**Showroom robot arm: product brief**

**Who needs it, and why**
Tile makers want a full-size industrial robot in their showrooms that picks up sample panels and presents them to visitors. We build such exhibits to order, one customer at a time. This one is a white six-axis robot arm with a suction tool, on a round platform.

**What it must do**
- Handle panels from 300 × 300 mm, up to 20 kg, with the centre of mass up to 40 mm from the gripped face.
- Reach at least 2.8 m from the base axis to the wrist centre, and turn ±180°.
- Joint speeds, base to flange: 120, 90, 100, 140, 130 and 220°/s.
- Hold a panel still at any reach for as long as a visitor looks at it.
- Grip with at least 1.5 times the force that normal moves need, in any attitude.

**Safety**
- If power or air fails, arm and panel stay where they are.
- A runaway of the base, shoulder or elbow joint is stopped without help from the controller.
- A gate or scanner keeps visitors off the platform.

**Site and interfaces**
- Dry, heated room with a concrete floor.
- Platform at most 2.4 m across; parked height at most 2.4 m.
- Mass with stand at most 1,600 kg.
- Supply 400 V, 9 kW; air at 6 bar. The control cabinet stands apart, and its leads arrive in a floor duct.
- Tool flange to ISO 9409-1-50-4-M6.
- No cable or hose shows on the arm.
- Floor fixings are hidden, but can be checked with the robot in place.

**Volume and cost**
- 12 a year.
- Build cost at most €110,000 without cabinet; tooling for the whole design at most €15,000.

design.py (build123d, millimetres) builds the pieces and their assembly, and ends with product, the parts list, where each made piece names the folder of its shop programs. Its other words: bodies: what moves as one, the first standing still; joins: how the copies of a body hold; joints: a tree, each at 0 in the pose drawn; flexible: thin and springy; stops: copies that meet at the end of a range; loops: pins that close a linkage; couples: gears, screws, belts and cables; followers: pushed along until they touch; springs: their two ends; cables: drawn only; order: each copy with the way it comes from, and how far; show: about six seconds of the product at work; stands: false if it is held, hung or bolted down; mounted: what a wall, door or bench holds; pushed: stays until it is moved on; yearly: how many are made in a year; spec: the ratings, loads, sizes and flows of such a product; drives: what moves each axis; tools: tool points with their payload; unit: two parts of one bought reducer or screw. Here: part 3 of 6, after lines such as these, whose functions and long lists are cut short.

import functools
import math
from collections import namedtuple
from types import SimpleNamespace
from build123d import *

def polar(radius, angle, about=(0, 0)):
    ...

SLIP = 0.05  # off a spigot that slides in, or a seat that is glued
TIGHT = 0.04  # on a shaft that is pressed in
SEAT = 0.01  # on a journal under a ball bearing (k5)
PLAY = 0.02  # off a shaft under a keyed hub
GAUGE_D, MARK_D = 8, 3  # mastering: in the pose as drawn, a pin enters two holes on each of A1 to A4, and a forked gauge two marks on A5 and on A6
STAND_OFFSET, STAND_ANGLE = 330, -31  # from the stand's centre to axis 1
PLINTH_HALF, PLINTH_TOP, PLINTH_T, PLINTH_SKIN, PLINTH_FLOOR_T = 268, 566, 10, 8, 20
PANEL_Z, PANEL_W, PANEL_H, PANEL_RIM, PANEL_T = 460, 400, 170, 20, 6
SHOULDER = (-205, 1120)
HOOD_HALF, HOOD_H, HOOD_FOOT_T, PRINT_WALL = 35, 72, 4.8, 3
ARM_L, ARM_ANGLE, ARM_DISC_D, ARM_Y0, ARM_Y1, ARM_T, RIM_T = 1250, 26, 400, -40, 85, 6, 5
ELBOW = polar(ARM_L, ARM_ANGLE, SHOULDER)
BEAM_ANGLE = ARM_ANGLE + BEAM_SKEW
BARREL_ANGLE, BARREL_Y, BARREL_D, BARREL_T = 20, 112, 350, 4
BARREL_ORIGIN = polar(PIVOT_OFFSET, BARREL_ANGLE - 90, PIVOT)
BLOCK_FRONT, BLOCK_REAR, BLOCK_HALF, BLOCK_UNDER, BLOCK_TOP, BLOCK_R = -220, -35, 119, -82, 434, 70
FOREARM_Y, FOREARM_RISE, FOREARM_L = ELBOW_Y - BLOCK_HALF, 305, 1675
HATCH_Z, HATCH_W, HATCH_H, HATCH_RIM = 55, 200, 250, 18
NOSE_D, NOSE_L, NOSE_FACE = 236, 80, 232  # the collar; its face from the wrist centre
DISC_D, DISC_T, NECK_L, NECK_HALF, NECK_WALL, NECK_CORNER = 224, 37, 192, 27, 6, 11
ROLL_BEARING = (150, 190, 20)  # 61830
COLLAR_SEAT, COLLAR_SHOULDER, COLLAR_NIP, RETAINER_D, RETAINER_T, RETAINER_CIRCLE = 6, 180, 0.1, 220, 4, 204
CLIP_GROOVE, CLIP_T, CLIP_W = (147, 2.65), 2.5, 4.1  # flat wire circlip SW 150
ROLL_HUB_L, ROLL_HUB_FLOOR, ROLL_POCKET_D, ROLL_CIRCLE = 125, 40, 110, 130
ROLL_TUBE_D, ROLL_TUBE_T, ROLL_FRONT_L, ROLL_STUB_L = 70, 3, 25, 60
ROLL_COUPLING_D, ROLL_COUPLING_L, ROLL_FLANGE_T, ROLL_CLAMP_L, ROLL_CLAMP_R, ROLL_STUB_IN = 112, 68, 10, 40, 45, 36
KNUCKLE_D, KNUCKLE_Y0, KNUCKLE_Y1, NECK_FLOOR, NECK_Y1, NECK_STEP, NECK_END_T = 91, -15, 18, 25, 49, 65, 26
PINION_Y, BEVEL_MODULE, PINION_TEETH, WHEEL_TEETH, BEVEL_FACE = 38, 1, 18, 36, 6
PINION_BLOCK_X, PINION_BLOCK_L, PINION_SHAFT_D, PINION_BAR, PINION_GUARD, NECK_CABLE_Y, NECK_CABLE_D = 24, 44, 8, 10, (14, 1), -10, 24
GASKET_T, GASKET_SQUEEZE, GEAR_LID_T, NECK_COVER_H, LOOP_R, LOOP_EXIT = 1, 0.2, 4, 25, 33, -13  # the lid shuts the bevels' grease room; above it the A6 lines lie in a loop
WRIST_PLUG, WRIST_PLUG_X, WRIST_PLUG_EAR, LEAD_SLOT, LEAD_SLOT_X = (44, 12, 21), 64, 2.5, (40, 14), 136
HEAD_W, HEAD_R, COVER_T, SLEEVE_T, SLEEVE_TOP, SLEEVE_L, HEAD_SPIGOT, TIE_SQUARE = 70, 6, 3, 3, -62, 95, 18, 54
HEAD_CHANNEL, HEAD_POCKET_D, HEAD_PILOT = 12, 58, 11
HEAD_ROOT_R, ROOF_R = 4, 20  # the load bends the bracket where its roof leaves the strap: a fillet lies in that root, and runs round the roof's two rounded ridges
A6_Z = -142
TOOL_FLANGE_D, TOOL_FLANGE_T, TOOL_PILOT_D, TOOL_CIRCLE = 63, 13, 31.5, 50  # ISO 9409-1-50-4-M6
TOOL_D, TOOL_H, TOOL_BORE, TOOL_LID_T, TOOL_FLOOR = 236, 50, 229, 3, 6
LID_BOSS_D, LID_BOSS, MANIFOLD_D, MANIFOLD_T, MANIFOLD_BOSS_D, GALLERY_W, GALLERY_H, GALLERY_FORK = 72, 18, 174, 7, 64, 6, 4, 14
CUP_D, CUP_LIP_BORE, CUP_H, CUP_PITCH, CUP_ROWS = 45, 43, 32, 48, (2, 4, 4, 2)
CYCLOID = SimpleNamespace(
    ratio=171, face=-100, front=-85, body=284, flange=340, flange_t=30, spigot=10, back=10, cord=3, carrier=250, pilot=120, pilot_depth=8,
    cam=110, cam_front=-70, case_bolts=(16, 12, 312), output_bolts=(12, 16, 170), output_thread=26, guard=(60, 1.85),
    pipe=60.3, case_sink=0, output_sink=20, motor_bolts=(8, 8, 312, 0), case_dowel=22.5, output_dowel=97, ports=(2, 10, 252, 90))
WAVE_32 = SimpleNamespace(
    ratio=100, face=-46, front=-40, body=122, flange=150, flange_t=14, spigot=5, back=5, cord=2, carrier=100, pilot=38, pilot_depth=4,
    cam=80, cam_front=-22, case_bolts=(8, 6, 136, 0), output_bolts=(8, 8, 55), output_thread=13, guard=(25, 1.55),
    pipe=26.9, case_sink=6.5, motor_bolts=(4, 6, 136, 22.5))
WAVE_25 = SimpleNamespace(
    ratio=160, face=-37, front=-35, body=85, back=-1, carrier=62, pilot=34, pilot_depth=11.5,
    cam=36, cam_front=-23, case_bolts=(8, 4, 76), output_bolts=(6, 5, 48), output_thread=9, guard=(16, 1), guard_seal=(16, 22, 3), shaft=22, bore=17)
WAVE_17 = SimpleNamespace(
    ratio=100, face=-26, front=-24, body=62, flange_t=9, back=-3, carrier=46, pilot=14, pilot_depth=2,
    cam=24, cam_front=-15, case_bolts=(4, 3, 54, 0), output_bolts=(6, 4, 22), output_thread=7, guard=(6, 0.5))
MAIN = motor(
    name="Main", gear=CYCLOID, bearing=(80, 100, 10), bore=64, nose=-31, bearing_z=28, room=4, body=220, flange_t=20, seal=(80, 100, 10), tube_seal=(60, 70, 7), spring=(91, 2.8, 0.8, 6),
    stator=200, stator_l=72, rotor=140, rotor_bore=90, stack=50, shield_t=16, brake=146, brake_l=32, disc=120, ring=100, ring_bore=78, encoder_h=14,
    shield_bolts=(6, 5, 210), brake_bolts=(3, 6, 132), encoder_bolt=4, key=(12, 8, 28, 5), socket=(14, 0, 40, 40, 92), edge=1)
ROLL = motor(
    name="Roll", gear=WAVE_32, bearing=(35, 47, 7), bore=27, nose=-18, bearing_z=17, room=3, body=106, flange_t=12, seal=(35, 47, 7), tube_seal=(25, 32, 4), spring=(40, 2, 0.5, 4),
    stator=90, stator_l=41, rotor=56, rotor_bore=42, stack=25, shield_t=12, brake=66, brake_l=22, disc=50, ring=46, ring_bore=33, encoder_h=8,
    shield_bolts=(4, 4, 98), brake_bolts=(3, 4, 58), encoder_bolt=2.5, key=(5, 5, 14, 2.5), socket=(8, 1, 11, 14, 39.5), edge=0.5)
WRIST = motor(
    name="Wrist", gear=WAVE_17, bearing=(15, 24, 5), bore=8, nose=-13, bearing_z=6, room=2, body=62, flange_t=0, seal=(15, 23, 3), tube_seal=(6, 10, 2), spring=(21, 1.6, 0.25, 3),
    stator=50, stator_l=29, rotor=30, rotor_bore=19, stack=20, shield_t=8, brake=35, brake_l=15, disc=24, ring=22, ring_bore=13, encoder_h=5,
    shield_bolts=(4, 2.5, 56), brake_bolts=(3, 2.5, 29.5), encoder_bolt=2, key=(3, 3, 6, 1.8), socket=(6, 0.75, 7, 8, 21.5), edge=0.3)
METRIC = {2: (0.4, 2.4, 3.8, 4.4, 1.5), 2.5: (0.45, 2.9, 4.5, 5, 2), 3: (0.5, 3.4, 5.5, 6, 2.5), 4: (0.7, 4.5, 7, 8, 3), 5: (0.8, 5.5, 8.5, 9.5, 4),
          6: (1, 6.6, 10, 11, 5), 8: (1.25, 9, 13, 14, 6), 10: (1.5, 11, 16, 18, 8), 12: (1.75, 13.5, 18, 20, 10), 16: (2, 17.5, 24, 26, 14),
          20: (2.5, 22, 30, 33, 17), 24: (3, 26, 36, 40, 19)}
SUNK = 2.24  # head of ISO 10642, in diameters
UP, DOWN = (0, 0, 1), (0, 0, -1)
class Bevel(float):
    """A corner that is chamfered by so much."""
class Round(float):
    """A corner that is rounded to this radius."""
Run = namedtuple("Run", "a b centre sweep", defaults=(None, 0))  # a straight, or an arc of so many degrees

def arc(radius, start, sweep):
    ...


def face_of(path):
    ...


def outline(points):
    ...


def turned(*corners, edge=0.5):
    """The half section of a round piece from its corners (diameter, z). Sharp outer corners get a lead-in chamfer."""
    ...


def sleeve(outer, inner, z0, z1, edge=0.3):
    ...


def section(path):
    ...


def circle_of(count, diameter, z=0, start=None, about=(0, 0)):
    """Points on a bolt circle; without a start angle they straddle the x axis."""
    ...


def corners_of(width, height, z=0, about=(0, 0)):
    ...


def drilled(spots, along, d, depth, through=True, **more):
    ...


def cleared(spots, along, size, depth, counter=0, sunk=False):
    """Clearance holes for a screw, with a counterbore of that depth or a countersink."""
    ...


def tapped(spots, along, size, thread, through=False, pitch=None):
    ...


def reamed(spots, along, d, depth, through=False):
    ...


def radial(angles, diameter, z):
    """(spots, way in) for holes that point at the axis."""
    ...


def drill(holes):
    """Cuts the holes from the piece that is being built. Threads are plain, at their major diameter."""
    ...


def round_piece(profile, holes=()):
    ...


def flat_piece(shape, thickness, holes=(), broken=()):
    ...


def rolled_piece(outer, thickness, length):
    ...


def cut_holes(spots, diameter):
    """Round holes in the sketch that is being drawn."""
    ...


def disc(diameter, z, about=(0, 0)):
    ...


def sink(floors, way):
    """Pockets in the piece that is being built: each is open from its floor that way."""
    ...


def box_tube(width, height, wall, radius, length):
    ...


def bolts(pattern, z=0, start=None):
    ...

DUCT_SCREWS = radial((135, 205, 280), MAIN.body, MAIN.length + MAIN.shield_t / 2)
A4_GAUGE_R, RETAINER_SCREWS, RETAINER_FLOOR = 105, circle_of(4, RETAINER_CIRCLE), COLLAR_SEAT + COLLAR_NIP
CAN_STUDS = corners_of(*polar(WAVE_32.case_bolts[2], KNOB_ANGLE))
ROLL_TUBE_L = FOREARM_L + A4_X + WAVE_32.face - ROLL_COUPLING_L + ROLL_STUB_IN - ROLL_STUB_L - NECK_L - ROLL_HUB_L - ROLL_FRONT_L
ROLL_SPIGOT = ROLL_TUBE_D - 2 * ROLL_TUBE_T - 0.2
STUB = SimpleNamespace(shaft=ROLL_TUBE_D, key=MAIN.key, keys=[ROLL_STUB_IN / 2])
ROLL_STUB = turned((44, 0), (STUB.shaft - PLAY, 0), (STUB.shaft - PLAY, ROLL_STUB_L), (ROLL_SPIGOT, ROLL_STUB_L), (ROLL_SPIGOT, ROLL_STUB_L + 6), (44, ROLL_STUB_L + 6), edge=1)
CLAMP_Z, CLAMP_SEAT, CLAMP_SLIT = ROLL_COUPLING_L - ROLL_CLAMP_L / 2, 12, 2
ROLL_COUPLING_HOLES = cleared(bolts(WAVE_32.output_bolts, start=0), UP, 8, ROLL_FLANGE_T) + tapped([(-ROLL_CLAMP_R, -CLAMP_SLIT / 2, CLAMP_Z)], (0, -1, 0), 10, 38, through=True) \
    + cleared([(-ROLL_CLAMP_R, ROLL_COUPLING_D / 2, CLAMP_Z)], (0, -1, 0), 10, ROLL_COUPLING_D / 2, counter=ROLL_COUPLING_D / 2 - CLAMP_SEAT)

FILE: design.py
ROLL_BARREL, ROLL_JOURNAL = ROLL_BEARING[0] - 2, ROLL_BEARING[0] + 2 * SEAT
ROLL_FRONT_HOLES = cleared(circle_of(4, ROLL_CIRCLE), UP, 8, 8)
JOURNAL = NOSE_FACE + COLLAR_SEAT - NECK_L
CLIP_Z0, CLIP_Z1 = JOURNAL + ROLL_BEARING[2], JOURNAL + ROLL_BEARING[2] + CLIP_GROOVE[1]
ROLL_HUB = turned((0, 0), (DISC_D, 0, Round(14)), (DISC_D, DISC_T), (160, DISC_T), (160, JOURNAL), (ROLL_JOURNAL, JOURNAL), (ROLL_JOURNAL, CLIP_Z0, Bevel(0)), (CLIP_GROOVE[0], CLIP_Z0), (CLIP_GROOVE[0], CLIP_Z1),
                  (ROLL_JOURNAL, CLIP_Z1, Bevel(0)), (ROLL_JOURNAL, CLIP_Z0 + 12), (ROLL_BARREL, CLIP_Z0 + 12), (ROLL_BARREL, ROLL_HUB_L), (ROLL_POCKET_D, ROLL_HUB_L), (ROLL_POCKET_D, ROLL_HUB_FLOOR), (0, ROLL_HUB_FLOOR))
NECK_BOLTS = [(y, z) for y in (-25, 1) for z in (-17, 17)]
NECK_DOWELS = [(24, -17), (24, 17)]
COUPLING_D, COUPLING_L = 22, 26
A5_MOTOR_HOLES = cleared(circle_of(4, WAVE_17.case_bolts[2], 0, 0, (PINION_Y, 0)), UP, 3, ROLL_HUB_FLOOR, counter=ROLL_HUB_FLOOR - 19.5)
ROLL_HUB_HOLES = cleared([(*p, 0) for p in NECK_BOLTS], UP, 8, ROLL_HUB_FLOOR) + drilled([(*p, 0) for p in NECK_DOWELS], UP, 6.02, 9, False, ream=True) \
    + drilled([(NECK_CABLE_Y, 0, 0)], UP, NECK_CABLE_D, ROLL_HUB_FLOOR) + drilled([(PINION_Y, 0, 0)], UP, COUPLING_D + 2, ROLL_HUB_FLOOR) \
    + tapped(circle_of(4, ROLL_CIRCLE, ROLL_HUB_L), DOWN, 8, 18)
DISC_HOLES = reamed([(A4_GAUGE_R, 0, DISC_T)], DOWN, GAUGE_D, DISC_T, True) + drilled([(x, y, DISC_T) for x, y, _ in RETAINER_SCREWS], DOWN, 9, DISC_T)  # the retainer's screws go in through these
NECK_Y0, NECK_INNER = -HEAD_W / 2, NECK_HALF - NECK_WALL
NECK_ROOM_Y, GEAR_LID_Y, NECK_RIM = NECK_Y0 + 12, NECK_Y1 + GASKET_T - GASKET_SQUEEZE, NECK_HALF - NECK_WALL / 2
# The bend shaft runs in a bearing on each side of the wave generator. The one in the head's bracket takes the bevels' thrust, and a wave spring on the other pushes the same way.
A5_BEARING, A5_SPRING, A5_LIP = (20, 27, 4), (1.5, 0.25), 24
A5_CASE_SCREWS = [p for p in bolts(WAVE_25.case_bolts) if p[0] < 30]
GEAR_LID_SCREWS = [(-NECK_RIM, 0), *((x, side * NECK_RIM) for x in (0, 30) for side in (-1, 1))]
NECK_COVER_SCREWS = [(x, side * NECK_RIM) for x in (66, 160) for side in (-1, 1)]
PINION_BLOCK_SCREWS, PINION_BLOCK_DOWELS = ([(x, side * 15) for side in (-1, 1)] for x in (32, 58))
PLUG_EARS = [(WRIST_PLUG_X + x, 0) for x in (7, 17)]
# The neck: x from the wrist centre toward the forearm, z along axis 5 toward the far side.
NECK_FACE_HOLES = cleared([(x, y, NECK_FLOOR) for x, y, _ in A5_CASE_SCREWS], DOWN, 4, NECK_FLOOR - KNUCKLE_Y1) + tapped([(*p, NECK_Y1) for p in GEAR_LID_SCREWS + NECK_COVER_SCREWS], DOWN, 3, 7)
NECK_FLOOR_HOLES = tapped([(*p, NECK_FLOOR) for p in PINION_BLOCK_SCREWS], DOWN, 4, NECK_FLOOR - KNUCKLE_Y1, through=True) + reamed([(*p, NECK_FLOOR) for p in PINION_BLOCK_DOWELS], DOWN, 3.98, 6.5)
NECK_END_HOLES = tapped([(NECK_L, z, y) for y, z in NECK_BOLTS], (-1, 0, 0), 8, 17) + reamed([(NECK_L, z, y) for y, z in NECK_DOWELS], (-1, 0, 0), 5.98, 8.5) \
    + drilled([(NECK_L, 0, NECK_CABLE_Y)], (-1, 0, 0), NECK_CABLE_D, NECK_END_T + 1) + drilled([(-KNUCKLE_D / 2, 0, (KNUCKLE_Y1 + NECK_FLOOR) / 2)], (1, 0, 0), MARK_D, 3, False)
PINION_FOOT, PINION_TOP, PINION_HALF, PINION_SINK = NECK_FLOOR - PINION_Y, NECK_Y1 - PINION_Y, NECK_INNER - 0.2, 9.5  # the block is set in flange sealant, as the grease room's rear wall
PINION_BLOCK_HOLES = cleared([(PINION_TOP, y, x - PINION_BLOCK_X) for x, y in PINION_BLOCK_SCREWS], (-1, 0, 0), 4, PINION_TOP - PINION_FOOT, counter=PINION_SINK) \
    + reamed([(PINION_FOOT, y, x - PINION_BLOCK_X) for x, y in PINION_BLOCK_DOWELS], (1, 0, 0), 4.02, 7.5) + reamed([(0, 0, 0)], UP, PINION_GUARD[0] + 0.03, PINION_BLOCK_L, True)
PINION_BEARING = (8, 16, 5)
COUPLING_X = NECK_L + ROLL_HUB_FLOOR - 3 - COUPLING_L
PINION_X0, PINION_JOURNAL = 12, PINION_SHAFT_D + SEAT
PINION_BLOCK_END = PINION_BLOCK_X + PINION_BLOCK_L
PINION_SEAT, PINION_LIP, GEAR_FLAT = 6, 8, 0.6  # each bevel gear is glued on a flat
PINION_SHAFT = turned((0, PINION_X0), (PINION_SEAT - PLAY, PINION_X0), (PINION_SEAT - PLAY, PINION_BLOCK_X), (PINION_JOURNAL, PINION_BLOCK_X), (PINION_JOURNAL, PINION_BLOCK_END - PINION_LIP),
                      (PINION_BAR, PINION_BLOCK_END - PINION_LIP), (PINION_BAR, COUPLING_X), (PINION_SHAFT_D - PLAY, COUPLING_X), (PINION_SHAFT_D - PLAY, COUPLING_X + 11), (0, COUPLING_X + 11), edge=0.3)
PINION_BEARINGS = (PINION_BLOCK_X, PINION_BLOCK_END - PINION_LIP - PINION_BEARING[2])
PINION_SPACER = sleeve(PINION_BEARING[1] - SLIP, 13, PINION_BEARINGS[0] + PINION_BEARING[2], PINION_BEARINGS[1])
PINION_GUARD_X = PINION_BLOCK_END - PINION_LIP + 1
A5_SHAFT_END, A5_JOURNAL, A5_NEAR_BEARING = 12, A5_BEARING[0] + SEAT / 2, WAVE_25.face + HEAD_PILOT - A5_BEARING[2]
A5_SHAFT = turned((WAVE_25.bore, A5_NEAR_BEARING), (A5_JOURNAL, A5_NEAR_BEARING), (A5_JOURNAL, A5_NEAR_BEARING + A5_BEARING[2]), (WAVE_25.shaft + TIGHT, A5_NEAR_BEARING + A5_BEARING[2]),
                  (WAVE_25.shaft + TIGHT, WAVE_25.back), (A5_LIP, WAVE_25.back), (A5_LIP, -0.5), (WAVE_25.shaft, -0.5), (WAVE_25.shaft, 0), (A5_JOURNAL, 0), (A5_JOURNAL, A5_BEARING[2]),
                  (A5_BEARING[0] - PLAY, A5_BEARING[2] + 0.5), (A5_BEARING[0] - PLAY, A5_SHAFT_END), (WAVE_25.bore, A5_SHAFT_END), edge=0.3)
PINION_FLAT = (PINION_SEAT / 2 - GEAR_FLAT, PINION_X0, PINION_BLOCK_X - 2)  # from the axis, and its two ends
COUPLING_FLAT = (PINION_SHAFT_D / 2 - GEAR_FLAT, COUPLING_X + 2, COUPLING_X + 11)
COUPLING_SCREW_Z = 6.5
COUPLING_HOLES = tapped(*radial([270], COUPLING_D, COUPLING_SCREW_Z)[0], 4, 8, through=True)
WHEEL_FLAT = (A5_BEARING[0] / 2 - GEAR_FLAT, A5_BEARING[2] + 1.5, A5_SHAFT_END)


def make_roll_tube():
    return rolled_piece(ROLL_TUBE_D, ROLL_TUBE_T, ROLL_TUBE_L)


def make_roll_stub():
    with BuildPart() as stub:
        revolve(section(ROLL_STUB), Axis.Z)
        sink(keyways(STUB), (1, 0, 0))
    return stub.part


def make_roll_coupling():  # its flange, its pack of discs and its clamp hub as one
    hub, pilot = ROLL_COUPLING_L - ROLL_CLAMP_L, WAVE_32.pilot - SLIP
    with BuildPart() as coupling:
        revolve(section(turned((30, -3), (pilot, -3), (pilot, 0), (WAVE_32.carrier, 0), (WAVE_32.carrier, hub - 6), (86, hub - 6), (86, hub), (ROLL_COUPLING_D, hub), (ROLL_COUPLING_D, ROLL_COUPLING_L),
                               (STUB.shaft, ROLL_COUPLING_L), (STUB.shaft, ROLL_FLANGE_T), (30, ROLL_FLANGE_T), edge=1)), Axis.Z)
        hub_keyway(STUB, hub, ROLL_COUPLING_L)
        with Locations((0, 0, hub)):
            Box(ROLL_COUPLING_D, CLAMP_SLIT, ROLL_CLAMP_L, align=(Align.MAX, Align.CENTER, Align.MIN), mode=Mode.SUBTRACT)
        drill(ROLL_COUPLING_HOLES)
    return coupling.part


def roll_front_profile():
    pilot = ROLL_POCKET_D - SLIP
    return turned((54, -3), (pilot, -3), (pilot, 0), (ROLL_BARREL, 0), (ROLL_BARREL, 8), (ROLL_TUBE_D, 8), (ROLL_TUBE_D, ROLL_FRONT_L), (ROLL_SPIGOT, ROLL_FRONT_L),
                  (ROLL_SPIGOT, ROLL_FRONT_L + 6), (54, ROLL_FRONT_L + 6))


def make_roll_front_flange():
    return round_piece(roll_front_profile(), ROLL_FRONT_HOLES)


def make_collar_clip():
    with BuildPart() as clip:
        with BuildSketch():
            Circle(CLIP_GROOVE[0] / 2 + CLIP_W)
            Circle(CLIP_GROOVE[0] / 2, mode=Mode.SUBTRACT)
            Rectangle(ROLL_BEARING[1], 12, align=(Align.MAX, Align.CENTER), mode=Mode.SUBTRACT)
        extrude(amount=CLIP_T)
    return clip.part


def motor_bay():
    """The floors of the bay and of the register for the A5 motor."""
    return disc(WRIST.body + 3, ROLL_HUB_FLOOR, (PINION_Y, 0)), disc(WAVE_17.carrier, ROLL_HUB_FLOOR - 2.5, (PINION_Y, 0))


def make_roll_hub():
    with BuildPart() as hub:
        revolve(section(ROLL_HUB), Axis.Z)
        sink(motor_bay(), UP)
        drill(ROLL_HUB_HOLES + A5_MOTOR_HOLES + DISC_HOLES)
    return hub.part


def neck_plan(half, end):
    return outline([(end, -half), (end, half), (-half, half, Round(half)), (-half, -half, Round(half))])


def knuckle_plan():
    """The round knuckle, blended into the neck."""
    reach = KNUCKLE_D / 2 + NECK_CORNER
    angle = math.degrees(math.asin((NECK_HALF + NECK_CORNER) / reach))
    rim, blend = arc(KNUCKLE_D / 2, angle, 360 - 2 * angle), polar(reach, angle)[0]
    corners = [Vector(blend, -NECK_HALF), Vector(NECK_L, -NECK_HALF), Vector(NECK_L, NECK_HALF), Vector(blend, NECK_HALF)]
    return face_of([rim, Run(rim.b, corners[0], Vector(*polar(reach, -angle)), angle - 90), *map(Run, corners, corners[1:]), Run(corners[3], rim.a, Vector(*polar(reach, angle)), angle - 90)])


def neck_rooms():
    """The floors of the gear chamber, of the cable room, and of the shaft's slot in the end wall."""
    wall, corner, nose, slot = NECK_L - NECK_END_T, Round(NECK_CORNER), Round(NECK_INNER), PINION_GUARD[0] / 2 + 0.5
    return (Pos(0, 0, NECK_FLOOR) * outline([(wall, -NECK_INNER, corner), (wall, NECK_INNER, corner), (-NECK_INNER, NECK_INNER, nose), (-NECK_INNER, -NECK_INNER, nose)]),
            Pos(0, 0, NECK_ROOM_Y) * outline([(x, side * NECK_INNER, corner) for x, side in ((wall, -1), (wall, 1), (NECK_STEP + NECK_WALL, 1), (NECK_STEP + NECK_WALL, -1))]),
            Pos(0, 0, PINION_Y - slot) * outline([(x, side * slot, Round(slot)) for x, side in ((wall - 10, -1), (NECK_L + 10, -1), (NECK_L + 10, 1), (wall - 10, 1))]))


def knuckle_seats():
    """The floors of the seats for the reducer and the bearing, and of the way through."""
    return disc(WAVE_25.body, KNUCKLE_Y1), disc(A5_BEARING[1] + PLAY, KNUCKLE_Y1 + A5_BEARING[2] + A5_SPRING[0]), disc(A5_LIP, NECK_FLOOR + 1)


def make_wrist_neck():
    with BuildPart() as neck:
        extrude(Pos(0, 0, KNUCKLE_Y0) * knuckle_plan(), NECK_FLOOR - KNUCKLE_Y0)
        extrude(Pos(0, 0, NECK_FLOOR) * neck_plan(NECK_HALF, NECK_L), NECK_Y1 - NECK_FLOOR)
        with Locations((NECK_STEP, 0, NECK_Y0)):
            Box(NECK_L - NECK_STEP, 2 * NECK_HALF, KNUCKLE_Y0 - NECK_Y0, align=(Align.MIN, Align.CENTER, Align.MIN))
        sink(neck_rooms(), UP)
        sink(knuckle_seats(), DOWN)
        drill(NECK_FACE_HOLES + NECK_FLOOR_HOLES + NECK_END_HOLES)
    return neck.part


GEAR_LID_HOLES = cleared([(*p, GEAR_LID_T) for p in GEAR_LID_SCREWS], DOWN, 3, GEAR_LID_T, sunk=True) + cleared([(*p, GEAR_LID_T) for p in NECK_COVER_SCREWS], DOWN, 3, GEAR_LID_T) \
    + reamed([(0, 0, GEAR_LID_T)], DOWN, WAVE_25.guard_seal[1], GEAR_LID_T, True) + tapped([(*p, GEAR_LID_T) for p in PLUG_EARS], DOWN, 3, GEAR_LID_T, through=True)


def cut_lead_slot():
    with Locations((LEAD_SLOT_X, -LOOP_EXIT)):
        SlotOverall(*LEAD_SLOT, mode=Mode.SUBTRACT)


def make_gear_gasket():
    with BuildPart() as gasket:
        with BuildSketch():
            add(neck_plan(NECK_HALF, NECK_L))
            add(neck_plan(NECK_INNER - 1, PINION_BLOCK_X), mode=Mode.SUBTRACT)
            cut_lead_slot()
            cut_holes(GEAR_LID_SCREWS + NECK_COVER_SCREWS, 3.2)
        extrude(amount=GASKET_T)
    return gasket.part


def make_gear_lid():
    with BuildPart() as lid:
        with BuildSketch():
            add(knuckle_plan())
            cut_lead_slot()
        extrude(amount=GEAR_LID_T)
        drill(GEAR_LID_HOLES)
    return lid.part

def make_neck_cover():
    with BuildPart() as cover:
        extrude(knuckle_plan(), NECK_COVER_H)
        with BuildSketch() as room:
            Circle(KNUCKLE_D / 2 - PRINT_WALL)
            Rectangle(NECK_L - NECK_WALL, 2 * NECK_INNER - 2, align=(Align.MIN, Align.CENTER))
            fillet(room.vertices().filter_by(lambda corner: corner.X > 0), 8)
        extrude(amount=NECK_COVER_H - PRINT_WALL, mode=Mode.SUBTRACT)
        drill(cleared([(*p, 0) for p in NECK_COVER_SCREWS], UP, 3, NECK_COVER_H))
    return cover.part


def make_wrist_plug():  # both halves of the pair as one
    """The half with the ear is the head's, and is screwed to the lid; the other is drawn off toward the forearm."""
    length, width, height = WRIST_PLUG
    with BuildPart() as plug:
        with BuildSketch(Plane.YZ.offset(WRIST_PLUG_X)):
            with Locations((-LOOP_EXIT, height / 2)):
                RectangleRounded(width, height, 2)
        extrude(amount=length)
        with BuildSketch():
            with Locations((WRIST_PLUG_X, -5)):
                Rectangle(length / 2 + 2, 5 - LOOP_EXIT, align=(Align.MIN, Align.MIN))
            cut_holes(PLUG_EARS, METRIC[3][1])
        extrude(amount=WRIST_PLUG_EAR)
    return plug.part


def make_pinion_guard_tube():  # keeps the lines off the pinion's shaft
    return rolled_piece(*PINION_GUARD, NECK_L - 2 - PINION_GUARD_X)


def make_pinion_block():
    """z along the pinion's shaft; x points away from the neck's floor."""
    with BuildPart() as block:
        with Locations((PINION_FOOT, 0, 0)):
            Box(PINION_TOP - PINION_FOOT, 2 * PINION_HALF, PINION_BLOCK_L, align=(Align.MIN, Align.CENTER, Align.MIN))
        sink([pinion_seat()], DOWN)
        drill(PINION_BLOCK_HOLES)
    return block.part


def pinion_seat():
    return disc(PINION_BEARING[1] + PLAY, PINION_BLOCK_L - PINION_LIP)


def make_pinion_spacer():
    return round_piece(PINION_SPACER)


def flatted_shaft(profile, *flats):
    with BuildPart() as shaft:
        revolve(section(profile), Axis.Z)
        for height, z0, z1 in flats:
            with Locations((height, 0, z0)):
                Box(10, 20, z1 - z0, align=(Align.MIN, Align.CENTER, Align.MIN), mode=Mode.SUBTRACT)
    return shaft.part


def make_pinion_shaft():
    return flatted_shaft(PINION_SHAFT, PINION_FLAT, COUPLING_FLAT)


def make_bend_shaft():
    return flatted_shaft(A5_SHAFT, WHEEL_FLAT)


def bevel_gear(teeth, mate, bore, back, hub, phase):
    cone, reach = math.atan2(teeth, mate), BEVEL_MODULE * math.hypot(teeth, mate) / 2
    virtual = reach * math.tan(cone)  # pitch radius on the back cone
    base, toe = virtual * math.cos(math.radians(20)), 1 - BEVEL_FACE / reach

    def heel(rise):
        return reach * math.sin(cone) + rise * math.cos(cone), reach * math.cos(cone) - rise * math.sin(cone)

    def involute(radius):
        angle = math.acos(min(base / radius, 1))
        return math.tan(angle) - angle

    def flank(side, factor):
        points = []
        for rise in (-1.25, -0.6, 0, 0.6, 1.3):
            radius, z = heel(rise * BEVEL_MODULE)
            gap = (math.pi * BEVEL_MODULE / 4 + 0.04) / virtual + involute(virtual + rise * BEVEL_MODULE) - involute(virtual)
            points.append(Vector(*polar(radius, side * math.degrees(gap / math.cos(cone))), z) * factor)
        return Edge.make_spline(points)

    def gap_wire(factor):
        left, right = flank(1, factor), flank(-1, factor)
        return Wire([left, Edge.make_line(left @ 1, right @ 1), right, Edge.make_line(right @ 0, left @ 0)])

    tip, root = heel(BEVEL_MODULE), heel(-1.6 * BEVEL_MODULE)
    blank = [(bore / 2, root[1] * toe), (root[0] * toe, root[1] * toe), (tip[0] * toe, tip[1] * toe), tip, root, (root[0], back), (hub[0] / 2, back), (hub[0] / 2, back + hub[1]), (bore / 2, back + hub[1])]
    gap = Solid.make_loft([gap_wire(toe - 0.05), gap_wire(1.05)], ruled=True)
    with BuildPart() as gear:
        revolve(Plane.XZ * outline(blank), Axis.Z)
        with BuildSketch(Plane.XY.offset(blank[0][1])):  # the flat in the bore
            Circle(bore / 2 + 0.2)
            with Locations((bore / 2 - GEAR_FLAT + PLAY, 0)):
                Rectangle(bore, bore, align=(Align.MIN, Align.CENTER), mode=Mode.INTERSECT)
        extrude(amount=4)
        add([gap.rotate(Axis.Z, 360 * (k + phase) / teeth) for k in range(teeth)], mode=Mode.SUBTRACT)
    return gear.part


def make_bevel_wheel():
    return bevel_gear(WHEEL_TEETH, PINION_TEETH, A5_BEARING[0], PINION_Y - NECK_FLOOR - 0.5, (WAVE_25.shaft, NECK_FLOOR + 0.5 - KNUCKLE_Y1 - A5_BEARING[2]), 0)


def make_bevel_pinion():
    return bevel_gear(PINION_TEETH, WHEEL_TEETH, PINION_SEAT, PINION_BLOCK_X - 1, (10, 1), 0.5)


def make_shaft_coupling():  # its two hubs and its disc as one
    with BuildPart() as coupling:
        revolve(section(turned((PINION_SHAFT_D, 0), (COUPLING_D, 0), (COUPLING_D, COUPLING_L), (WRIST.shaft + PLAY, COUPLING_L), (WRIST.shaft + PLAY, 14), (PINION_SHAFT_D, 14), edge=0.3)), Axis.Z)
        hub_keyway(WRIST, 14, COUPLING_L)
        drill(COUPLING_HOLES)
    return coupling.part


# ---------------------------------------------------------------- head and tool
A5_FACE = KNUCKLE_Y1 + WAVE_25.face
STRAP_FACE = -HEAD_W / 2 + COVER_T
HEAD_SEAT_R, SLEEVE_SPIGOT = KNUCKLE_D / 2 + 1, HEAD_W - 2 * SLEEVE_T - 0.3
HEAD_COVER_SCREWS = [(-22, -48), (22, -48), (0, 27)]
# The bracket: y up, z along axis 5 toward the near side.
BRACKET_FACE_HOLES = cleared(bolts(WAVE_25.output_bolts, -STRAP_FACE, 0), DOWN, 5, A5_FACE - STRAP_FACE, counter=5.2) + tapped([(*p, -STRAP_FACE) for p in HEAD_COVER_SCREWS], DOWN, 3, 8.5) \
    + drilled([(0, 0, -STRAP_FACE)], DOWN, WAVE_25.guard[0] + 0.03, A5_FACE - STRAP_FACE + HEAD_PILOT, ream=True, counter=(20, A5_FACE - STRAP_FACE))
BRACKET_MARK = drilled([(-HEAD_W / 2, 0, -(A5_FACE + STRAP_FACE) / 2)], (1, 0, 0), MARK_D, 3, False)
SLEEVE_MARK = drilled([(0, HEAD_W / 2, 8)], (0, -1, 0), MARK_D, SLEEVE_T)
BRACKET_END_HOLES = tapped([(x, SLEEVE_TOP - HEAD_SPIGOT, z) for x, z, _ in corners_of(TIE_SQUARE, TIE_SQUARE)], (0, 1, 0), 5, 12)
HEAD_COVER_HOLES = cleared([(*p, COVER_T) for p in HEAD_COVER_SCREWS], DOWN, 3, COVER_T, sunk=True)
A6_FACE = A6_Z + WAVE_17.face
TOOL_FLANGE = turned((7, 1.7), (WAVE_17.pilot - SLIP, 1.7), (WAVE_17.pilot - SLIP, 0), (TOOL_FLANGE_D - 0.02, 0), (TOOL_FLANGE_D - 0.02, -TOOL_FLANGE_T), (TOOL_PILOT_D, -TOOL_FLANGE_T), (TOOL_PILOT_D, -5), (7, -5), edge=0.3)
TOOL_SCREWS, TOOL_DOWEL = circle_of(4, TOOL_CIRCLE, start=0), polar(TOOL_CIRCLE / 2, 45)
TOOL_FLANGE_HOLES = cleared(bolts(WAVE_17.output_bolts, -5, 0), UP, 4, 5) + tapped([(x, y, -TOOL_FLANGE_T) for x, y, _ in TOOL_SCREWS], UP, 6, TOOL_FLANGE_T, through=True) \
    + reamed([(*TOOL_DOWEL, -TOOL_FLANGE_T)], UP, 6, 7)
# Four screws from below hold body, manifold and lid to the flange. Only the manifold's gallery is under vacuum, and no screw passes through it.
TOOL_LID = turned((TOOL_FLANGE_D + 0.04, 0), (TOOL_BORE - 0.3, 0), (TOOL_BORE - 0.3, -TOOL_LID_T), (LID_BOSS_D, -TOOL_LID_T), (LID_BOSS_D, -LID_BOSS), (0, -LID_BOSS), (0, -TOOL_FLANGE_T),
                  (TOOL_FLANGE_D + 0.04, -TOOL_FLANGE_T), edge=0.3)
TOOL_LID_HOLES = cleared([(x, y, -LID_BOSS) for x, y, _ in TOOL_SCREWS], UP, 6, LID_BOSS - TOOL_FLANGE_T) + reamed([(*TOOL_DOWEL, -LID_BOSS)], UP, 6.02, LID_BOSS - TOOL_FLANGE_T, True) \
    + drilled([(0, 0, -LID_BOSS)], UP, 13, LID_BOSS - TOOL_FLANGE_T) + drilled([(0, HEAD_W / 2 + 10, 0)], DOWN, MARK_D, TOOL_LID_T)
CUP_SPOTS = [((k - (count - 1) / 2) * CUP_PITCH, (row - (len(CUP_ROWS) - 1) / 2) * CUP_PITCH, -TOOL_H) for row, count in enumerate(CUP_ROWS) for k in range(count)]
MANIFOLD_Z = TOOL_FLOOR - TOOL_H
MANIFOLD = turned((0, MANIFOLD_Z), (MANIFOLD_D, MANIFOLD_Z), (MANIFOLD_D, MANIFOLD_Z + MANIFOLD_T), (MANIFOLD_BOSS_D, MANIFOLD_Z + MANIFOLD_T), (MANIFOLD_BOSS_D, -LID_BOSS), (0, -LID_BOSS))
MANIFOLD_HOLES = cleared([(x, y, -LID_BOSS) for x, y, _ in TOOL_SCREWS], DOWN, 6, -LID_BOSS - MANIFOLD_Z) + [hole._replace(depth=-LID_BOSS - MANIFOLD_Z) for hole in tapped([(0, 0, -LID_BOSS)], DOWN, 8, 11, pitch=1)]
TOOL_BODY = turned((0, -TOOL_H), (TOOL_D, -TOOL_H, Round(3)), (TOOL_D, 0), (TOOL_BORE, 0), (TOOL_BORE, MANIFOLD_Z), (0, MANIFOLD_Z))
TOOL_BODY_HOLES = tapped(CUP_SPOTS, UP, 10, TOOL_FLOOR, through=True, pitch=1) + cleared([(x, y, -TOOL_H) for x, y, _ in TOOL_SCREWS], UP, 6, TOOL_FLOOR, sunk=True)


def strap_plan(under=SLEEVE_TOP):
    half = HEAD_W / 2
    return outline([(-half, under), (half, under), (half, half, Round(half)), (-half, half, Round(half))])


def roof_plan(under=SLEEVE_TOP):
    """The roof clears the neck at both ends of the swing."""
    half = HEAD_W / 2
    return outline([(-half, under), (half, under), (half, SLEEVE_TOP + 3), (14, -HEAD_SEAT_R, Round(ROOF_R)), (-14, -HEAD_SEAT_R, Round(ROOF_R)), (-half, SLEEVE_TOP + 3)])


def sleeve_spigot():
    """The root of the spigot, and the floor of the room in it."""
    corners = [(x, y, Round(HEAD_R - SLEEVE_T + 0.5)) for x, y, _ in corners_of(SLEEVE_SPIGOT, SLEEVE_SPIGOT)]
    return Plane.XZ.offset(-SLEEVE_TOP) * outline(corners), Plane.XZ * disc(HEAD_POCKET_D, 1 - SLEEVE_TOP)


def bracket_pilot():
    return disc(WAVE_25.pilot - SLIP, -A5_FACE)


def pilot_seats():
    """The floors of the seat for the bend shaft's bearing, and of the relief behind its inner ring."""
    floor = -KNUCKLE_Y1 - A5_NEAR_BEARING
    return disc(A5_BEARING[1] + PLAY, floor), disc(A5_LIP, floor + 1)


def cable_channel():
    """The floors of the channel in the strap, and of the well from there into the sleeve."""
    half, end = HEAD_CHANNEL / 2, SLEEVE_TOP - 8
    return [Pos(0, 0, z) * outline([(x, y, Round(half)) for x, y in ((half, end), (half, top), (-half, top), (-half, end))]) for z, top in ((2 - A5_FACE, half), (-4, end + 20))]


def make_head_bracket():
    spigot, room = sleeve_spigot()
    with BuildPart() as bracket:
        extrude(Pos(0, 0, -A5_FACE) * strap_plan(), A5_FACE - STRAP_FACE)
        extrude(Pos(0, 0, -HEAD_W / 2) * roof_plan(), HEAD_W / 2 - A5_FACE)
        fillet(bracket.edges().filter_by(lambda edge: edge.is_interior), HEAD_ROOT_R)
        extrude(spigot, HEAD_SPIGOT, dir=(0, -1, 0))
        extrude(bracket_pilot(), HEAD_PILOT, dir=DOWN)
        sink([room], (0, -1, 0))
        sink(cable_channel(), UP)
        for floor in pilot_seats():
            extrude(floor, HEAD_PILOT, dir=DOWN, mode=Mode.SUBTRACT)
        drill(BRACKET_FACE_HOLES + BRACKET_END_HOLES + BRACKET_MARK)
    return bracket.part


def make_head_cover():
    return flat_piece(strap_plan(), COVER_T, HEAD_COVER_HOLES)


def make_head_sleeve():
    with BuildPart() as tube:
        add(box_tube(HEAD_W, HEAD_W, SLEEVE_T, HEAD_R, SLEEVE_L))
        drill(SLEEVE_MARK)
    return tube.part


def make_tool_flange():
    return round_piece(TOOL_FLANGE, TOOL_FLANGE_HOLES)


def make_tool_lid():
    return round_piece(TOOL_LID, TOOL_LID_HOLES)


def make_tool_body():
    return round_piece(TOOL_BODY, TOOL_BODY_HOLES)


def make_suction_cup():
    return round_piece(turned((5, TOOL_FLOOR), (10, TOOL_FLOOR), (10, 0), (CUP_D - 6, 0), (CUP_D, -6, Round(4)), (CUP_D, -14, Round(4)), (CUP_D - 5, -19, Round(3)), (CUP_D, -24, Round(3)), (CUP_D, -CUP_H),
                              (CUP_LIP_BORE, -CUP_H), (20, -22), (5, -22), edge=0.3))


def gallery():
    """The roofs of the grooves that fork from the swivel to the twelve cups."""
    row, end = CUP_PITCH / 2, max(CUP_SPOTS)[0]
    grooves = [(2 * GALLERY_FORK, 0, (0, 0)), *((0, 2 * row, (side * GALLERY_FORK, 0)) for side in (-1, 1)),
               *((end - GALLERY_FORK, 0, spot[:2]) for spot in corners_of(end + GALLERY_FORK, 2 * row)), *((0, end - row, spot[:2]) for spot in corners_of(2 * row, end + row))]
    return [Pos(0, 0, MANIFOLD_Z + GALLERY_H) * outline([(x, y, Round(GALLERY_W / 2)) for x, y, _ in corners_of(length + GALLERY_W, width + GALLERY_W, about=middle)]) for length, width, middle in grooves]


def make_tool_manifold():  # bonded to the body's floor, which closes its grooves
    with BuildPart() as manifold:
        revolve(section(MANIFOLD), Axis.Z)
        sink(gallery(), DOWN)
        drill(MANIFOLD_HOLES)
    return manifold.part


def make_swivel_fitting():
    return round_piece(turned((3, -9), (8, -9), (8, 0), (12, 0), (12, 7), (4.1, 7), (4.1, -3), (3, -3), edge=0.3))


# ---------------------------------------------------------------- reducers
def hub_keyway(m, z0, z1):
    """The keyway in a bought hub that slides on a motor's shaft."""
    width, height, _, depth = m.key
    with Locations((0, 0, z0)):
        Box(m.shaft / 2 + height - depth + 0.2, width + 0.02, z1 - z0, align=(Align.MIN, Align.CENTER, Align.MIN), mode=Mode.SUBTRACT)


def race_of(g):
    return g.carrier + round(g.carrier / 25), g.front * 0.7, g.front * 0.4


def case_holes(g):
    size = g.case_bolts[1]
    if g is WAVE_25:
        return tapped(bolts(g.case_bolts), DOWN, size, 9)
    if g is WAVE_17:
        return cleared(bolts(g.case_bolts, g.front, 0), UP, size, -g.front, counter=4.5) + cleared(corners_of(TIE_SQUARE, TIE_SQUARE, g.front), UP, 5, g.flange_t + SLEEVE_T, counter=5.2)
    holes = cleared(bolts(g.case_bolts), DOWN, size, g.flange_t, counter=g.case_sink) + tapped(bolts(g.motor_bolts), DOWN, g.motor_bolts[1], g.flange_t, through=True)
    return holes + (reamed([(*polar(g.case_bolts[2] / 2, g.case_dowel), 0)], DOWN, 12.02, g.flange_t, True) if g is CYCLOID else [])


def output_holes(g, through):
    size = g.output_bolts[1]
    pin = reamed([(g.output_dowel, 0, g.face)], UP, 9.98, 10.5) if g is CYCLOID else []
    if through:
        return pin + cleared(bolts(g.output_bolts, g.back), DOWN, size, g.back - g.face, counter=g.output_sink)
    return pin + tapped(bolts(g.output_bolts, g.face, None if g is CYCLOID else 0), UP, size, g.output_thread)


def seal_groove(g):
    """Floor diameter and middle of the O-ring's groove on the case's spigot."""
    return g.body - 1.6 * g.cord, g.spigot / 2


def reducer_case(g):
    race, z0, z1 = race_of(g)
    body, bore = g.body - SLIP, g.carrier + (SLIP * 2 if g is WAVE_17 else 1)
    if hasattr(g, "spigot"):
        floor, middle = seal_groove(g)
        half = g.cord * 0.675
        skin = [(body, g.front), (body, -g.flange_t), (g.flange, -g.flange_t), (g.flange, 0), (body, 0), (body, middle - half, Bevel(0)), (floor, middle - half), (floor, middle + half),
                (body, middle + half, Bevel(0)), (body, g.spigot), (bore, g.spigot)]
    else:
        skin = [(body, g.front), (body, 0), (bore, 0)]
    with BuildPart() as case:
        revolve(section(turned((bore, g.front), *skin, (bore, z1 + 0.05, Bevel(0)), (race + 0.1, z1 + 0.05), (race + 0.1, z0 - 0.05), (bore, z0 - 0.05, Bevel(0)), edge=0.6)), Axis.Z)
        if g is WAVE_17:
            with BuildSketch(Plane.XY.offset(g.front)):
                RectangleRounded(HEAD_W, HEAD_W, HEAD_R)
                Circle(g.body / 2 - 1, mode=Mode.SUBTRACT)
            extrude(amount=g.flange_t)
            with BuildSketch(Plane.XY.offset(g.front + g.flange_t)):  # the spigot that enters the sleeve
                RectangleRounded(SLEEVE_SPIGOT, SLEEVE_SPIGOT, HEAD_R - SLEEVE_T + 0.5)
                Circle(g.body / 2 - 1, mode=Mode.SUBTRACT)
            extrude(amount=SLEEVE_T)
        drill(case_holes(g))
    return case.part


def reducer_output(g, through=False):
    race, z0, z1 = race_of(g)
    floor, flat, bore = g.face + g.pilot_depth, Bevel(0), A5_LIP if g is WAVE_25 else g.guard[0] + SLIP
    return round_piece(turned(
        (bore, floor), (g.pilot, floor), (g.pilot, g.face), (g.carrier, g.face), (g.carrier, z0), (race, z0, flat), (race, z1, flat), (g.carrier, z1), (g.carrier, g.back), (g.cam + 0.1, g.back),
        (g.cam + 0.1, g.cam_front + 4.05, flat), (g.cam + 3, g.cam_front + 4.05), (g.cam + 3, g.cam_front - 0.05), (bore, g.cam_front - 0.05), edge=0.5), output_holes(g, through))


def reducer_input(g, m=None):
    """The eccentric shaft or wave generator, bored for a motor's keyed shaft or for a pressed one."""
    inside = [(m.shaft + PLAY, g.back), (m.shaft + PLAY, m.nose - 0.5), (m.bore, m.nose - 0.5), (m.bore, g.cam_front)] if m else [(g.shaft, g.back), (g.shaft, g.cam_front)]
    with BuildPart() as cam:
        revolve(section(turned((g.cam + 2.9, g.cam_front), (g.cam + 2.9, g.cam_front + 4), (g.cam, g.cam_front + 4), (g.cam, g.back), *inside, edge=0.3)), Axis.Z)
        if m:
            hub_keyway(m, m.nose - 0.5, g.back)
    return cam.part


def guard_start(g):
    """Each guard tube is glued into its reducer's output; the one of A5 into the head's bracket."""
    return g.face + (1 if g is WAVE_25 else g.pilot_depth)


def guard_length(g, m=None):
    return (m.end + (2 if m is WRIST else 3) if m else GEAR_LID_Y + GEAR_LID_T + 0.5 - KNUCKLE_Y1) - guard_start(g)


def guard_tube(g, m=None):
    return rolled_piece(*g.guard, guard_length(g, m))


def ground_guard_profile(m, stock=0):
    """The tube seal runs on it at the motor's speed, up to 11 m/s: its track is hardened, the pipe is ground, and its end leads the lip on."""
    (track, wall), length = m.gear.guard, guard_length(m.gear, m)
    bore, outer = track - 2 * wall, round(track + 2 * stock, 2)
    return turned((bore, 0), (outer, 0, Bevel(0.3 + stock)), (outer, length, Bevel(0.8 + stock)), (bore, length), edge=0.4)


def make_main_guard_tube():
    return round_piece(ground_guard_profile(MAIN))


def make_roll_guard_tube():
    return round_piece(ground_guard_profile(ROLL))


def make_bend_guard_tube():
    return guard_tube(WAVE_25)


def make_wrist_guard_tube():
    return guard_tube(WAVE_17, WRIST)


# ---------------------------------------------------------------- motors
SOCKET_ANGLE, SOCKET_SCREWS, SOCKET_EAR = 90, 52, 5


def seal_z(m):
    return m.spring_z - 2 - m.seal[2] if m.flange_t else -2


def housing_profile(m):
    """The front bearing's seat has room for its wave spring."""
    g, back, lip = m.gear, m.bearing_z + m.width, m.spring[0] - 1
    inside = [(m.body, m.length), (m.stator, m.length), (m.stator, m.stator_z), (m.stator - 2 * m.room, m.stator_z), (m.stator - 2 * m.room, back), (m.race, back), (m.race, m.spring_z), (lip, m.spring_z)]
    if not m.flange_t:
        return turned((lip, m.seal[2] - 2), (m.seal[1], m.seal[2] - 2), (m.seal[1], -2), (g.carrier - SLIP, -2), (g.carrier - SLIP, 0), (m.body, 0), *inside, edge=m.edge)
    return turned((lip, m.spring_z - 2), (m.race, m.spring_z - 2), (m.race, g.spigot + 1), (g.body, g.spigot + 1), (g.body, 0), (g.flange, 0), (g.flange, m.flange_t), (m.body, m.flange_t, Round(3)), *inside, edge=m.edge)


def shield_bolts(m, z):
    return bolts(m.shield_bolts, z, 0 if m is MAIN else None)


def housing_holes(m):
    size = m.shield_bolts[1]
    holes = tapped(shield_bolts(m, m.length), DOWN, size, 2.8 * size)
    if not m.flange_t:
        return holes + tapped(bolts(m.gear.case_bolts, 0, 0), UP, 3, 6.5)
    holes += cleared(bolts(m.gear.motor_bolts), UP, m.gear.motor_bolts[1], m.flange_t)
    if m is ROLL:
        return holes + tapped(CAN_STUDS, UP, 8, m.flange_t, through=True)
    over_heads = drilled(bolts(m.gear.case_bolts), UP, METRIC[m.gear.case_bolts[1]][3], m.flange_t)
    return holes + over_heads + tapped(bolts(m.gear.ports, m.flange_t), DOWN, m.gear.ports[1], m.flange_t - m.gear.spigot - 1, through=True, pitch=1)


def shield_profile(m):
    """The brake sits in a register, and the rear bearing against a shoulder."""
    spigot, floor, register = m.length - m.room, m.length + m.width, m.brake + SLIP
    return turned((m.race, spigot), (m.stator - SLIP, spigot), (m.stator - SLIP, m.length), (m.body, m.length), (m.body, m.rim_z), (register, m.rim_z), (register, m.brake_z), (m.lip, m.brake_z),
                  (m.lip, floor), (m.race, floor), edge=m.edge)


def socket_spot(m):
    return polar(m.socket[4], SOCKET_ANGLE)


def socket_screws(z):
    return circle_of(2, SOCKET_SCREWS, z, SOCKET_ANGLE + 90, socket_spot(MAIN))


def shield_holes(m):
    (hole, pitch), spot, through = m.socket[:2], [(*socket_spot(m), m.rim_z)], m.rim_z - m.length + m.room
    holes = cleared(shield_bolts(m, m.rim_z), DOWN, m.shield_bolts[1], m.rim_z - m.length) + tapped(bolts(m.brake_bolts, m.brake_z), DOWN, m.brake_bolts[1], m.shield_t + m.room, through=True)
    if m is MAIN:
        return holes + drilled(spot, DOWN, hole, through) + tapped(socket_screws(m.rim_z), DOWN, 4, 8) + [h for spots, way in DUCT_SCREWS for h in tapped(spots, way, 5, 11)]
    return holes + tapped(spot, DOWN, hole, through, through=True, pitch=pitch)


def shaft_profile(m):
    back, journal, plain, seat = m.bearing_z + m.width, m.shaft + SEAT, m.shaft - PLAY, m.rotor_bore - SLIP
    collar, rear, seal, ring_z = m.rotor_z - m.room, m.length + m.width, m.nose + m.tube_seal[2], m.encoder_z + m.room / 2
    return turned((m.bore, seal), (m.tube_seal[1], seal), (m.tube_seal[1], m.nose), (plain, m.nose), (plain, m.bearing_z - 1), (journal, m.bearing_z - 0.5), (journal, back), (m.shoulder, back), (m.shoulder, collar), (m.rotor_bore + m.room + 2, collar),
                  (m.rotor_bore + m.room + 2, m.rotor_z), (seat, m.rotor_z), (seat, m.rotor_z + m.stack), (m.shoulder, m.rotor_z + m.stack), (m.shoulder, m.length), (journal, m.length), (journal, rear + 0.5),
                  (plain, rear + 1), (plain, ring_z), (m.ring_bore + PLAY, ring_z), (m.ring_bore + PLAY, m.end), (m.bore, m.end), edge=min(m.edge, 0.5))


def motor_housing(m):
    return round_piece(housing_profile(m), housing_holes(m))


def motor_shield(m):
    return round_piece(shield_profile(m), shield_holes(m))


def keyways(m):  # DIN 6885
    width, _, length, depth = m.key
    return [Plane.YZ.offset(m.shaft / 2 - depth) * outline([(x, y, Round(width / 2)) for x, y, _ in corners_of(width, length, about=(0, z))]) for z in m.keys]


def motor_shaft(m):
    with BuildPart() as shaft:
        revolve(section(shaft_profile(m)), Axis.Z)
        sink(keyways(m), (1, 0, 0))
    return shaft.part


def make_main_housing():
    return motor_housing(MAIN)


def make_roll_housing():
    return motor_housing(ROLL)


def make_wrist_housing():
    return motor_housing(WRIST)


def make_main_shield():
    return motor_shield(MAIN)


def make_roll_shield():
    return motor_shield(ROLL)


def make_wrist_shield():
    return motor_shield(WRIST)


def make_main_shaft():
    return motor_shaft(MAIN)


def make_roll_shaft():
    return motor_shaft(ROLL)


def make_wrist_shaft():
    return motor_shaft(WRIST)


def stator(m):
    """The stack, with the end windings on both sides."""
    outer, bore, z0, z1 = m.stator - SLIP, m.rotor + m.room / 2, m.stator_z, m.stator_z + m.stator_l
    return round_piece(turned((bore + m.room, z0), (outer, z0), (outer, z1), (bore + m.room, z1), (bore + m.room, m.rotor_z + m.stack), (bore, m.rotor_z + m.stack), (bore, m.rotor_z), (bore + m.room, m.rotor_z), edge=m.edge))


def rotor(m):
    return round_piece(sleeve(m.rotor, m.rotor_bore, m.rotor_z, m.rotor_z + m.stack, m.edge))


def parallel_key(m):  # DIN 6885 A
    width, height, length, _ = m.key
    with BuildPart() as key:
        with BuildSketch():
            SlotOverall(length, width)
        extrude(amount=height)
    return key.part


def encoder_bolts(m, z):
    return [(*polar(m.brake_bolts[2] / 2, angle), z) for angle in (-22, 22)]


def brake_holes(m):
    return cleared(bolts(m.brake_bolts, m.encoder_z), DOWN, m.brake_bolts[1], m.brake_l) + tapped(encoder_bolts(m, m.encoder_z), DOWN, m.encoder_bolt, 3 * m.encoder_bolt)


def brake_body(m):
    hub, z0, z1 = (m.shaft + m.disc) / 2 + 1, m.brake_z + m.room, m.brake_z + 2.5 * m.room
    return round_piece(turned((hub + 1, m.brake_z), (m.brake, m.brake_z), (m.brake, m.encoder_z), (hub + 1, m.encoder_z), (hub + 1, z1 + 0.2), (m.disc + 1, z1 + 0.2), (m.disc + 1, z0 - 0.2), (hub + 1, z0 - 0.2), edge=m.edge), brake_holes(m))


def brake_disc(m):
    hub, z0, z1, bore = (m.shaft + m.disc) / 2 + 1, m.brake_z + m.room, m.brake_z + 2.5 * m.room, m.shaft + PLAY
    with BuildPart() as disc:
        revolve(section(turned((bore, m.brake_z + 1), (hub, m.brake_z + 1), (hub, z0), (m.disc, z0), (m.disc, z1), (hub, z1), (hub, m.encoder_z - 1), (bore, m.encoder_z - 1), edge=0.3)), Axis.Z)
        hub_keyway(m, m.brake_z, m.encoder_z)
    return disc.part


def encoder_ring(m):
    """A light press against the shaft's shoulder: a puller takes it off when the brake is renewed."""
    return round_piece(sleeve(m.ring, m.ring_bore, m.encoder_z + m.room / 2, m.end))


def encoder_head(m):
    """Its lip lies against the brake's rim, which sets the gap to the ring."""
    def sector(bore, z):
        outer, inner = arc(m.brake / 2 + m.room, -33, 66), arc(bore / 2, 33, -66)
        return Pos(0, 0, z) * face_of([outer, Run(outer.b, inner.a), inner, Run(inner.b, outer.a)])

    with BuildPart() as head:
        extrude(sector(m.ring + 1, m.encoder_z), m.encoder_h)
        extrude(sector(m.brake + PLAY, m.encoder_z - m.room), m.room)
        drill(cleared(encoder_bolts(m, m.end), DOWN, m.encoder_bolt, m.encoder_h))
    return head.part


def motor_socket(m):
    thread, _, body, height, _ = m.socket
    return round_piece(turned((0, -m.shield_t), (thread, -m.shield_t), (thread, 0), (body, 0), (body, height), (0, height), edge=m.edge))


def make_main_socket():  # with its plug pushed in, as one
    hole, _, length, height, _ = MAIN.socket
    with BuildPart() as socket:
        with BuildSketch():
            SlotCenterToCenter(SOCKET_SCREWS, 10)
            cut_holes(circle_of(2, SOCKET_SCREWS, start=0), METRIC[4][1])
        extrude(amount=SOCKET_EAR)
        for more, top in ((2, 14), (0, height)):
            with BuildSketch():
                RectangleRounded(length + more, 16 + more, 3)
            extrude(amount=top)
        with BuildSketch():
            Circle(hole / 2 - 0.2)
        extrude(amount=-MAIN.shield_t)
    return socket.part


def lip_seal(bore, outer, width):  # DIN 3760
    relief, lip = bore + (outer - bore) / 5, bore - min(round((outer - bore) / 7, 1), 1.2)  # the lip as it stands free
    return round_piece(turned((lip, 0), (outer + 0.04, 0), (outer + 0.04, width), (relief, width), (relief, 0.5 * width), (lip, 0.35 * width), edge=0.3))


def wave_spring(outer, inner, height, strip, waves=3):
    """Drawn 0.1 into what it presses on."""
    def rim(diameter):
        rise = (height + 0.1 - strip) / 2
        return Edge.make_spline([(*polar(diameter / 2, angle), rise * (1 - math.cos(math.radians(waves * angle)))) for angle in (45 * k / waves for k in range(8 * waves))], periodic=True)

    with BuildPart() as spring:
        add(Solid.extrude(Face.make_surface_from_curves(rim(inner), rim(outer)), (0, 0, strip)))
    return spring.part


def bearing_spring(m):
    return wave_spring(m.race - 1, *m.spring)


def make_grease_nipple():  # DIN 71412 A, without its hexagon
    return round_piece(turned((0, -5.5), (10, -5.5), (10, 0), (12, 0), (12, 4), (5, 4), (5, 7), (6.5, 8.5), (4.5, 11), (0, 11), edge=0.3))


def make_grease_vent():  # without its hexagon
    return round_piece(turned((0, -7), (10, -7), (10, 0), (13, 0), (13, 7), (0, 7), edge=0.5))


# ---------------------------------------------------------------- standard parts
def ball_track(bore, outer, width, play):
    land, ridge, flat = bore + 0.32 * (outer - bore) + 2 * play, bore + 0.5 * (outer - bore) + 2 * play, Bevel(0)
    z0, z1 = 0.3 * width - play, 0.7 * width + play
    return [(land, 0), (land, z0, flat), (ridge, z0, flat), (ridge, z1, flat), (land, z1, flat), (land, width)]


def inner_ring(bore, outer, width):
    return round_piece(turned((bore, 0), *ball_track(bore, outer, width, 0), (bore, width), edge=0.3 if outer < 40 else 0.5))


def outer_ring(bore, outer, width):
    return round_piece(turned((outer, 0), *ball_track(bore, outer, width, 0.03), (outer, width), edge=0.3 if outer < 40 else 0.5))


def o_ring(bore, cord):
    with BuildPart() as ring:
        Torus((bore + cord) / 2, cord / 2)
    return ring.part


def socket_head(profile, key, top, depth):
    with BuildPart() as screw:
        revolve(section(profile), Axis.Z)
        with BuildSketch(Plane.XY.offset(top)):
            RegularPolygon(key / 2, 6, major_radius=False)
        extrude(amount=-depth, mode=Mode.SUBTRACT)
    return screw.part


def shank(size, length):
    return [(0, -length), (size, -length, Bevel(min(0.12 * size, 0.6)))]


@functools.cache
def cap_screw(size, length):  # ISO 4762
    head, key = METRIC[size][2], METRIC[size][4]
    return socket_head(turned(*shank(size, length), (size, 0), (head, 0, Bevel(0)), (head, size, Bevel(size / 10)), (0, size)), key, size, 0.55 * size)


@functools.cache
def button_screw(size, length):  # ISO 7380
    head, top = 1.9 * size, 0.55 * size
    return socket_head(turned(*shank(size, length), (size, 0), (head, 0, Bevel(0)), (head, 0.15 * top), (1.5 * size, 0.7 * top), (0.8 * size, top), (0, top)), round(0.62 * size * 2) / 2, top, 0.6 * top)


@functools.cache
def sunk_screw(size, length):  # ISO 10642
    return socket_head(turned(*shank(size, length), (size, (size - SUNK * size) / 2), (SUNK * size, 0, Bevel(0)), (0, 0)), round(0.62 * size * 2) / 2, 0, 0.4 * size)


def set_screw(size, length):  # ISO 4026
    return socket_head(turned(*shank(size, length), (size, 0, Bevel(0.3)), (0, 0)), size / 2, 0, length / 2)


def wood_screw(size, length):
    return round_piece(turned((0, -length), (0.5, -length), (size, 1.2 * size - length), (size, -size / 2), (2 * size, 0, Bevel(0)), (0, 0)))


def stud(size, length):
    return round_piece(turned(*shank(size, length), (size, 0), (0, 0)))


def dowel(diameter, length):  # ISO 2338
    return round_piece(turned((0, 0), (diameter, 0), (diameter, length), (0, length), edge=diameter / 10))


def diamond_pin(diameter, length, seat, head):
    """It only clocks: with narrow lands, its hole may lie twice its play nearer to the pilot or the round dowel, or further from it."""
    half = head / 2
    with BuildPart() as pin:
        add(dowel(diameter, seat))
        with BuildSketch(Plane.XY.offset(seat / 2)):
            Circle(half)
            Polygon((0.7 * half, 0), (0, 1.5 * half), (-0.7 * half, 0), (0, -1.5 * half), align=None, mode=Mode.INTERSECT)
        extrude(amount=length - seat / 2)
        chamfer(pin.edges().group_by(Axis.Z)[-1], min(1, diameter / 10))
    return pin.part


def make_eye_washer():  # ISO 7093
    return rolled_piece(30, 9.75, 2.5)


def make_rod_nut():  # ISO 4035
    with BuildPart() as nut:
        with BuildSketch():
            RegularPolygon(18, 6, major_radius=False)
            Circle(12, mode=Mode.SUBTRACT)
        extrude(amount=12)
    return nut.part


# ---------------------------------------------------------------- places
COPIES = {}  # piece -> [(body, place, axis)]
ACROSS, TOWARD, REAR, FRONT = (0, 1, 0), (0, -1, 0), (1, 0, 0), (-1, 0, 0)


def frame(origin, z=UP, x=None):
    return Plane(origin, x_dir=x, z_dir=z).location


def near(y, at=(0, 0), angle=0):
    """In a plane of the arm, with z toward the near side."""
    return frame((at[0], y, at[1]), TOWARD, (polar(1, angle)[0], 0, polar(1, angle)[1]))


def far(y, at=(0, 0), angle=0):
    return near(y, at, angle) * Rot(180, 0, 0)


def point(place, *spot):
    return (place * Pos(*spot)).position


def way_of(place, direction):
    return [round(v, 6) for v in point(place, *direction) - place.position]


def put(piece, body, *places, axis=None):
    COPIES.setdefault(piece, []).extend((body, place, axis) for place in places)

def screws(piece, body, place, spots, along, z=None, axis=None):
    """Screws whose heads bear at the spots (at height z, if it is given) and whose shanks point along."""
    put(piece, body, *(place * frame(s if z is None else (*s[:2], z), -Vector(along)) for s in spots), axis=axis)


def each(piece, axis=None):
    return [f"{piece}-{k + 1}" for k, copy in enumerate(COPIES[piece]) if axis in (None, copy[2])]


def one(piece, axis=None):
    return piece if piece[-1].isdigit() else each(piece, axis)[0]


def placed(piece, shape):
    return [place * shape for _, place, _ in COPIES[piece]]


EDGING_ANGLES = (45, 135, 225, 315)
WORLD = Location()
STAND = Rot(0, 0, STAND_ANGLE) * Pos(-STAND_OFFSET, 0, 0)
PANEL = near(PLINTH_HALF + PANEL_T, (0, PANEL_Z))
BARREL = frame((BARREL_ORIGIN[0], BARREL_Y, BARREL_ORIGIN[1]), way_of(near(0, angle=BARREL_ANGLE), REAR), way_of(near(0, angle=BARREL_ANGLE - 90), REAR))
BEAM = near((ARM_Y0 + ARM_Y1) / 2, SHOULDER, BEAM_ANGLE)
BLOCK = Pos(ELBOW[0], FOREARM_Y, ELBOW[1])
HATCH = BLOCK * frame((BLOCK_FRONT - PANEL_T, 0, HATCH_Z), REAR, ACROSS)
WRIST_CENTRE = BLOCK * Pos(-FOREARM_L, 0, FOREARM_RISE)
NECK = WRIST_CENTRE * far(0)
HEAD = WRIST_CENTRE * near(0)
TOOL = WRIST_CENTRE * Pos(0, 0, A6_FACE)
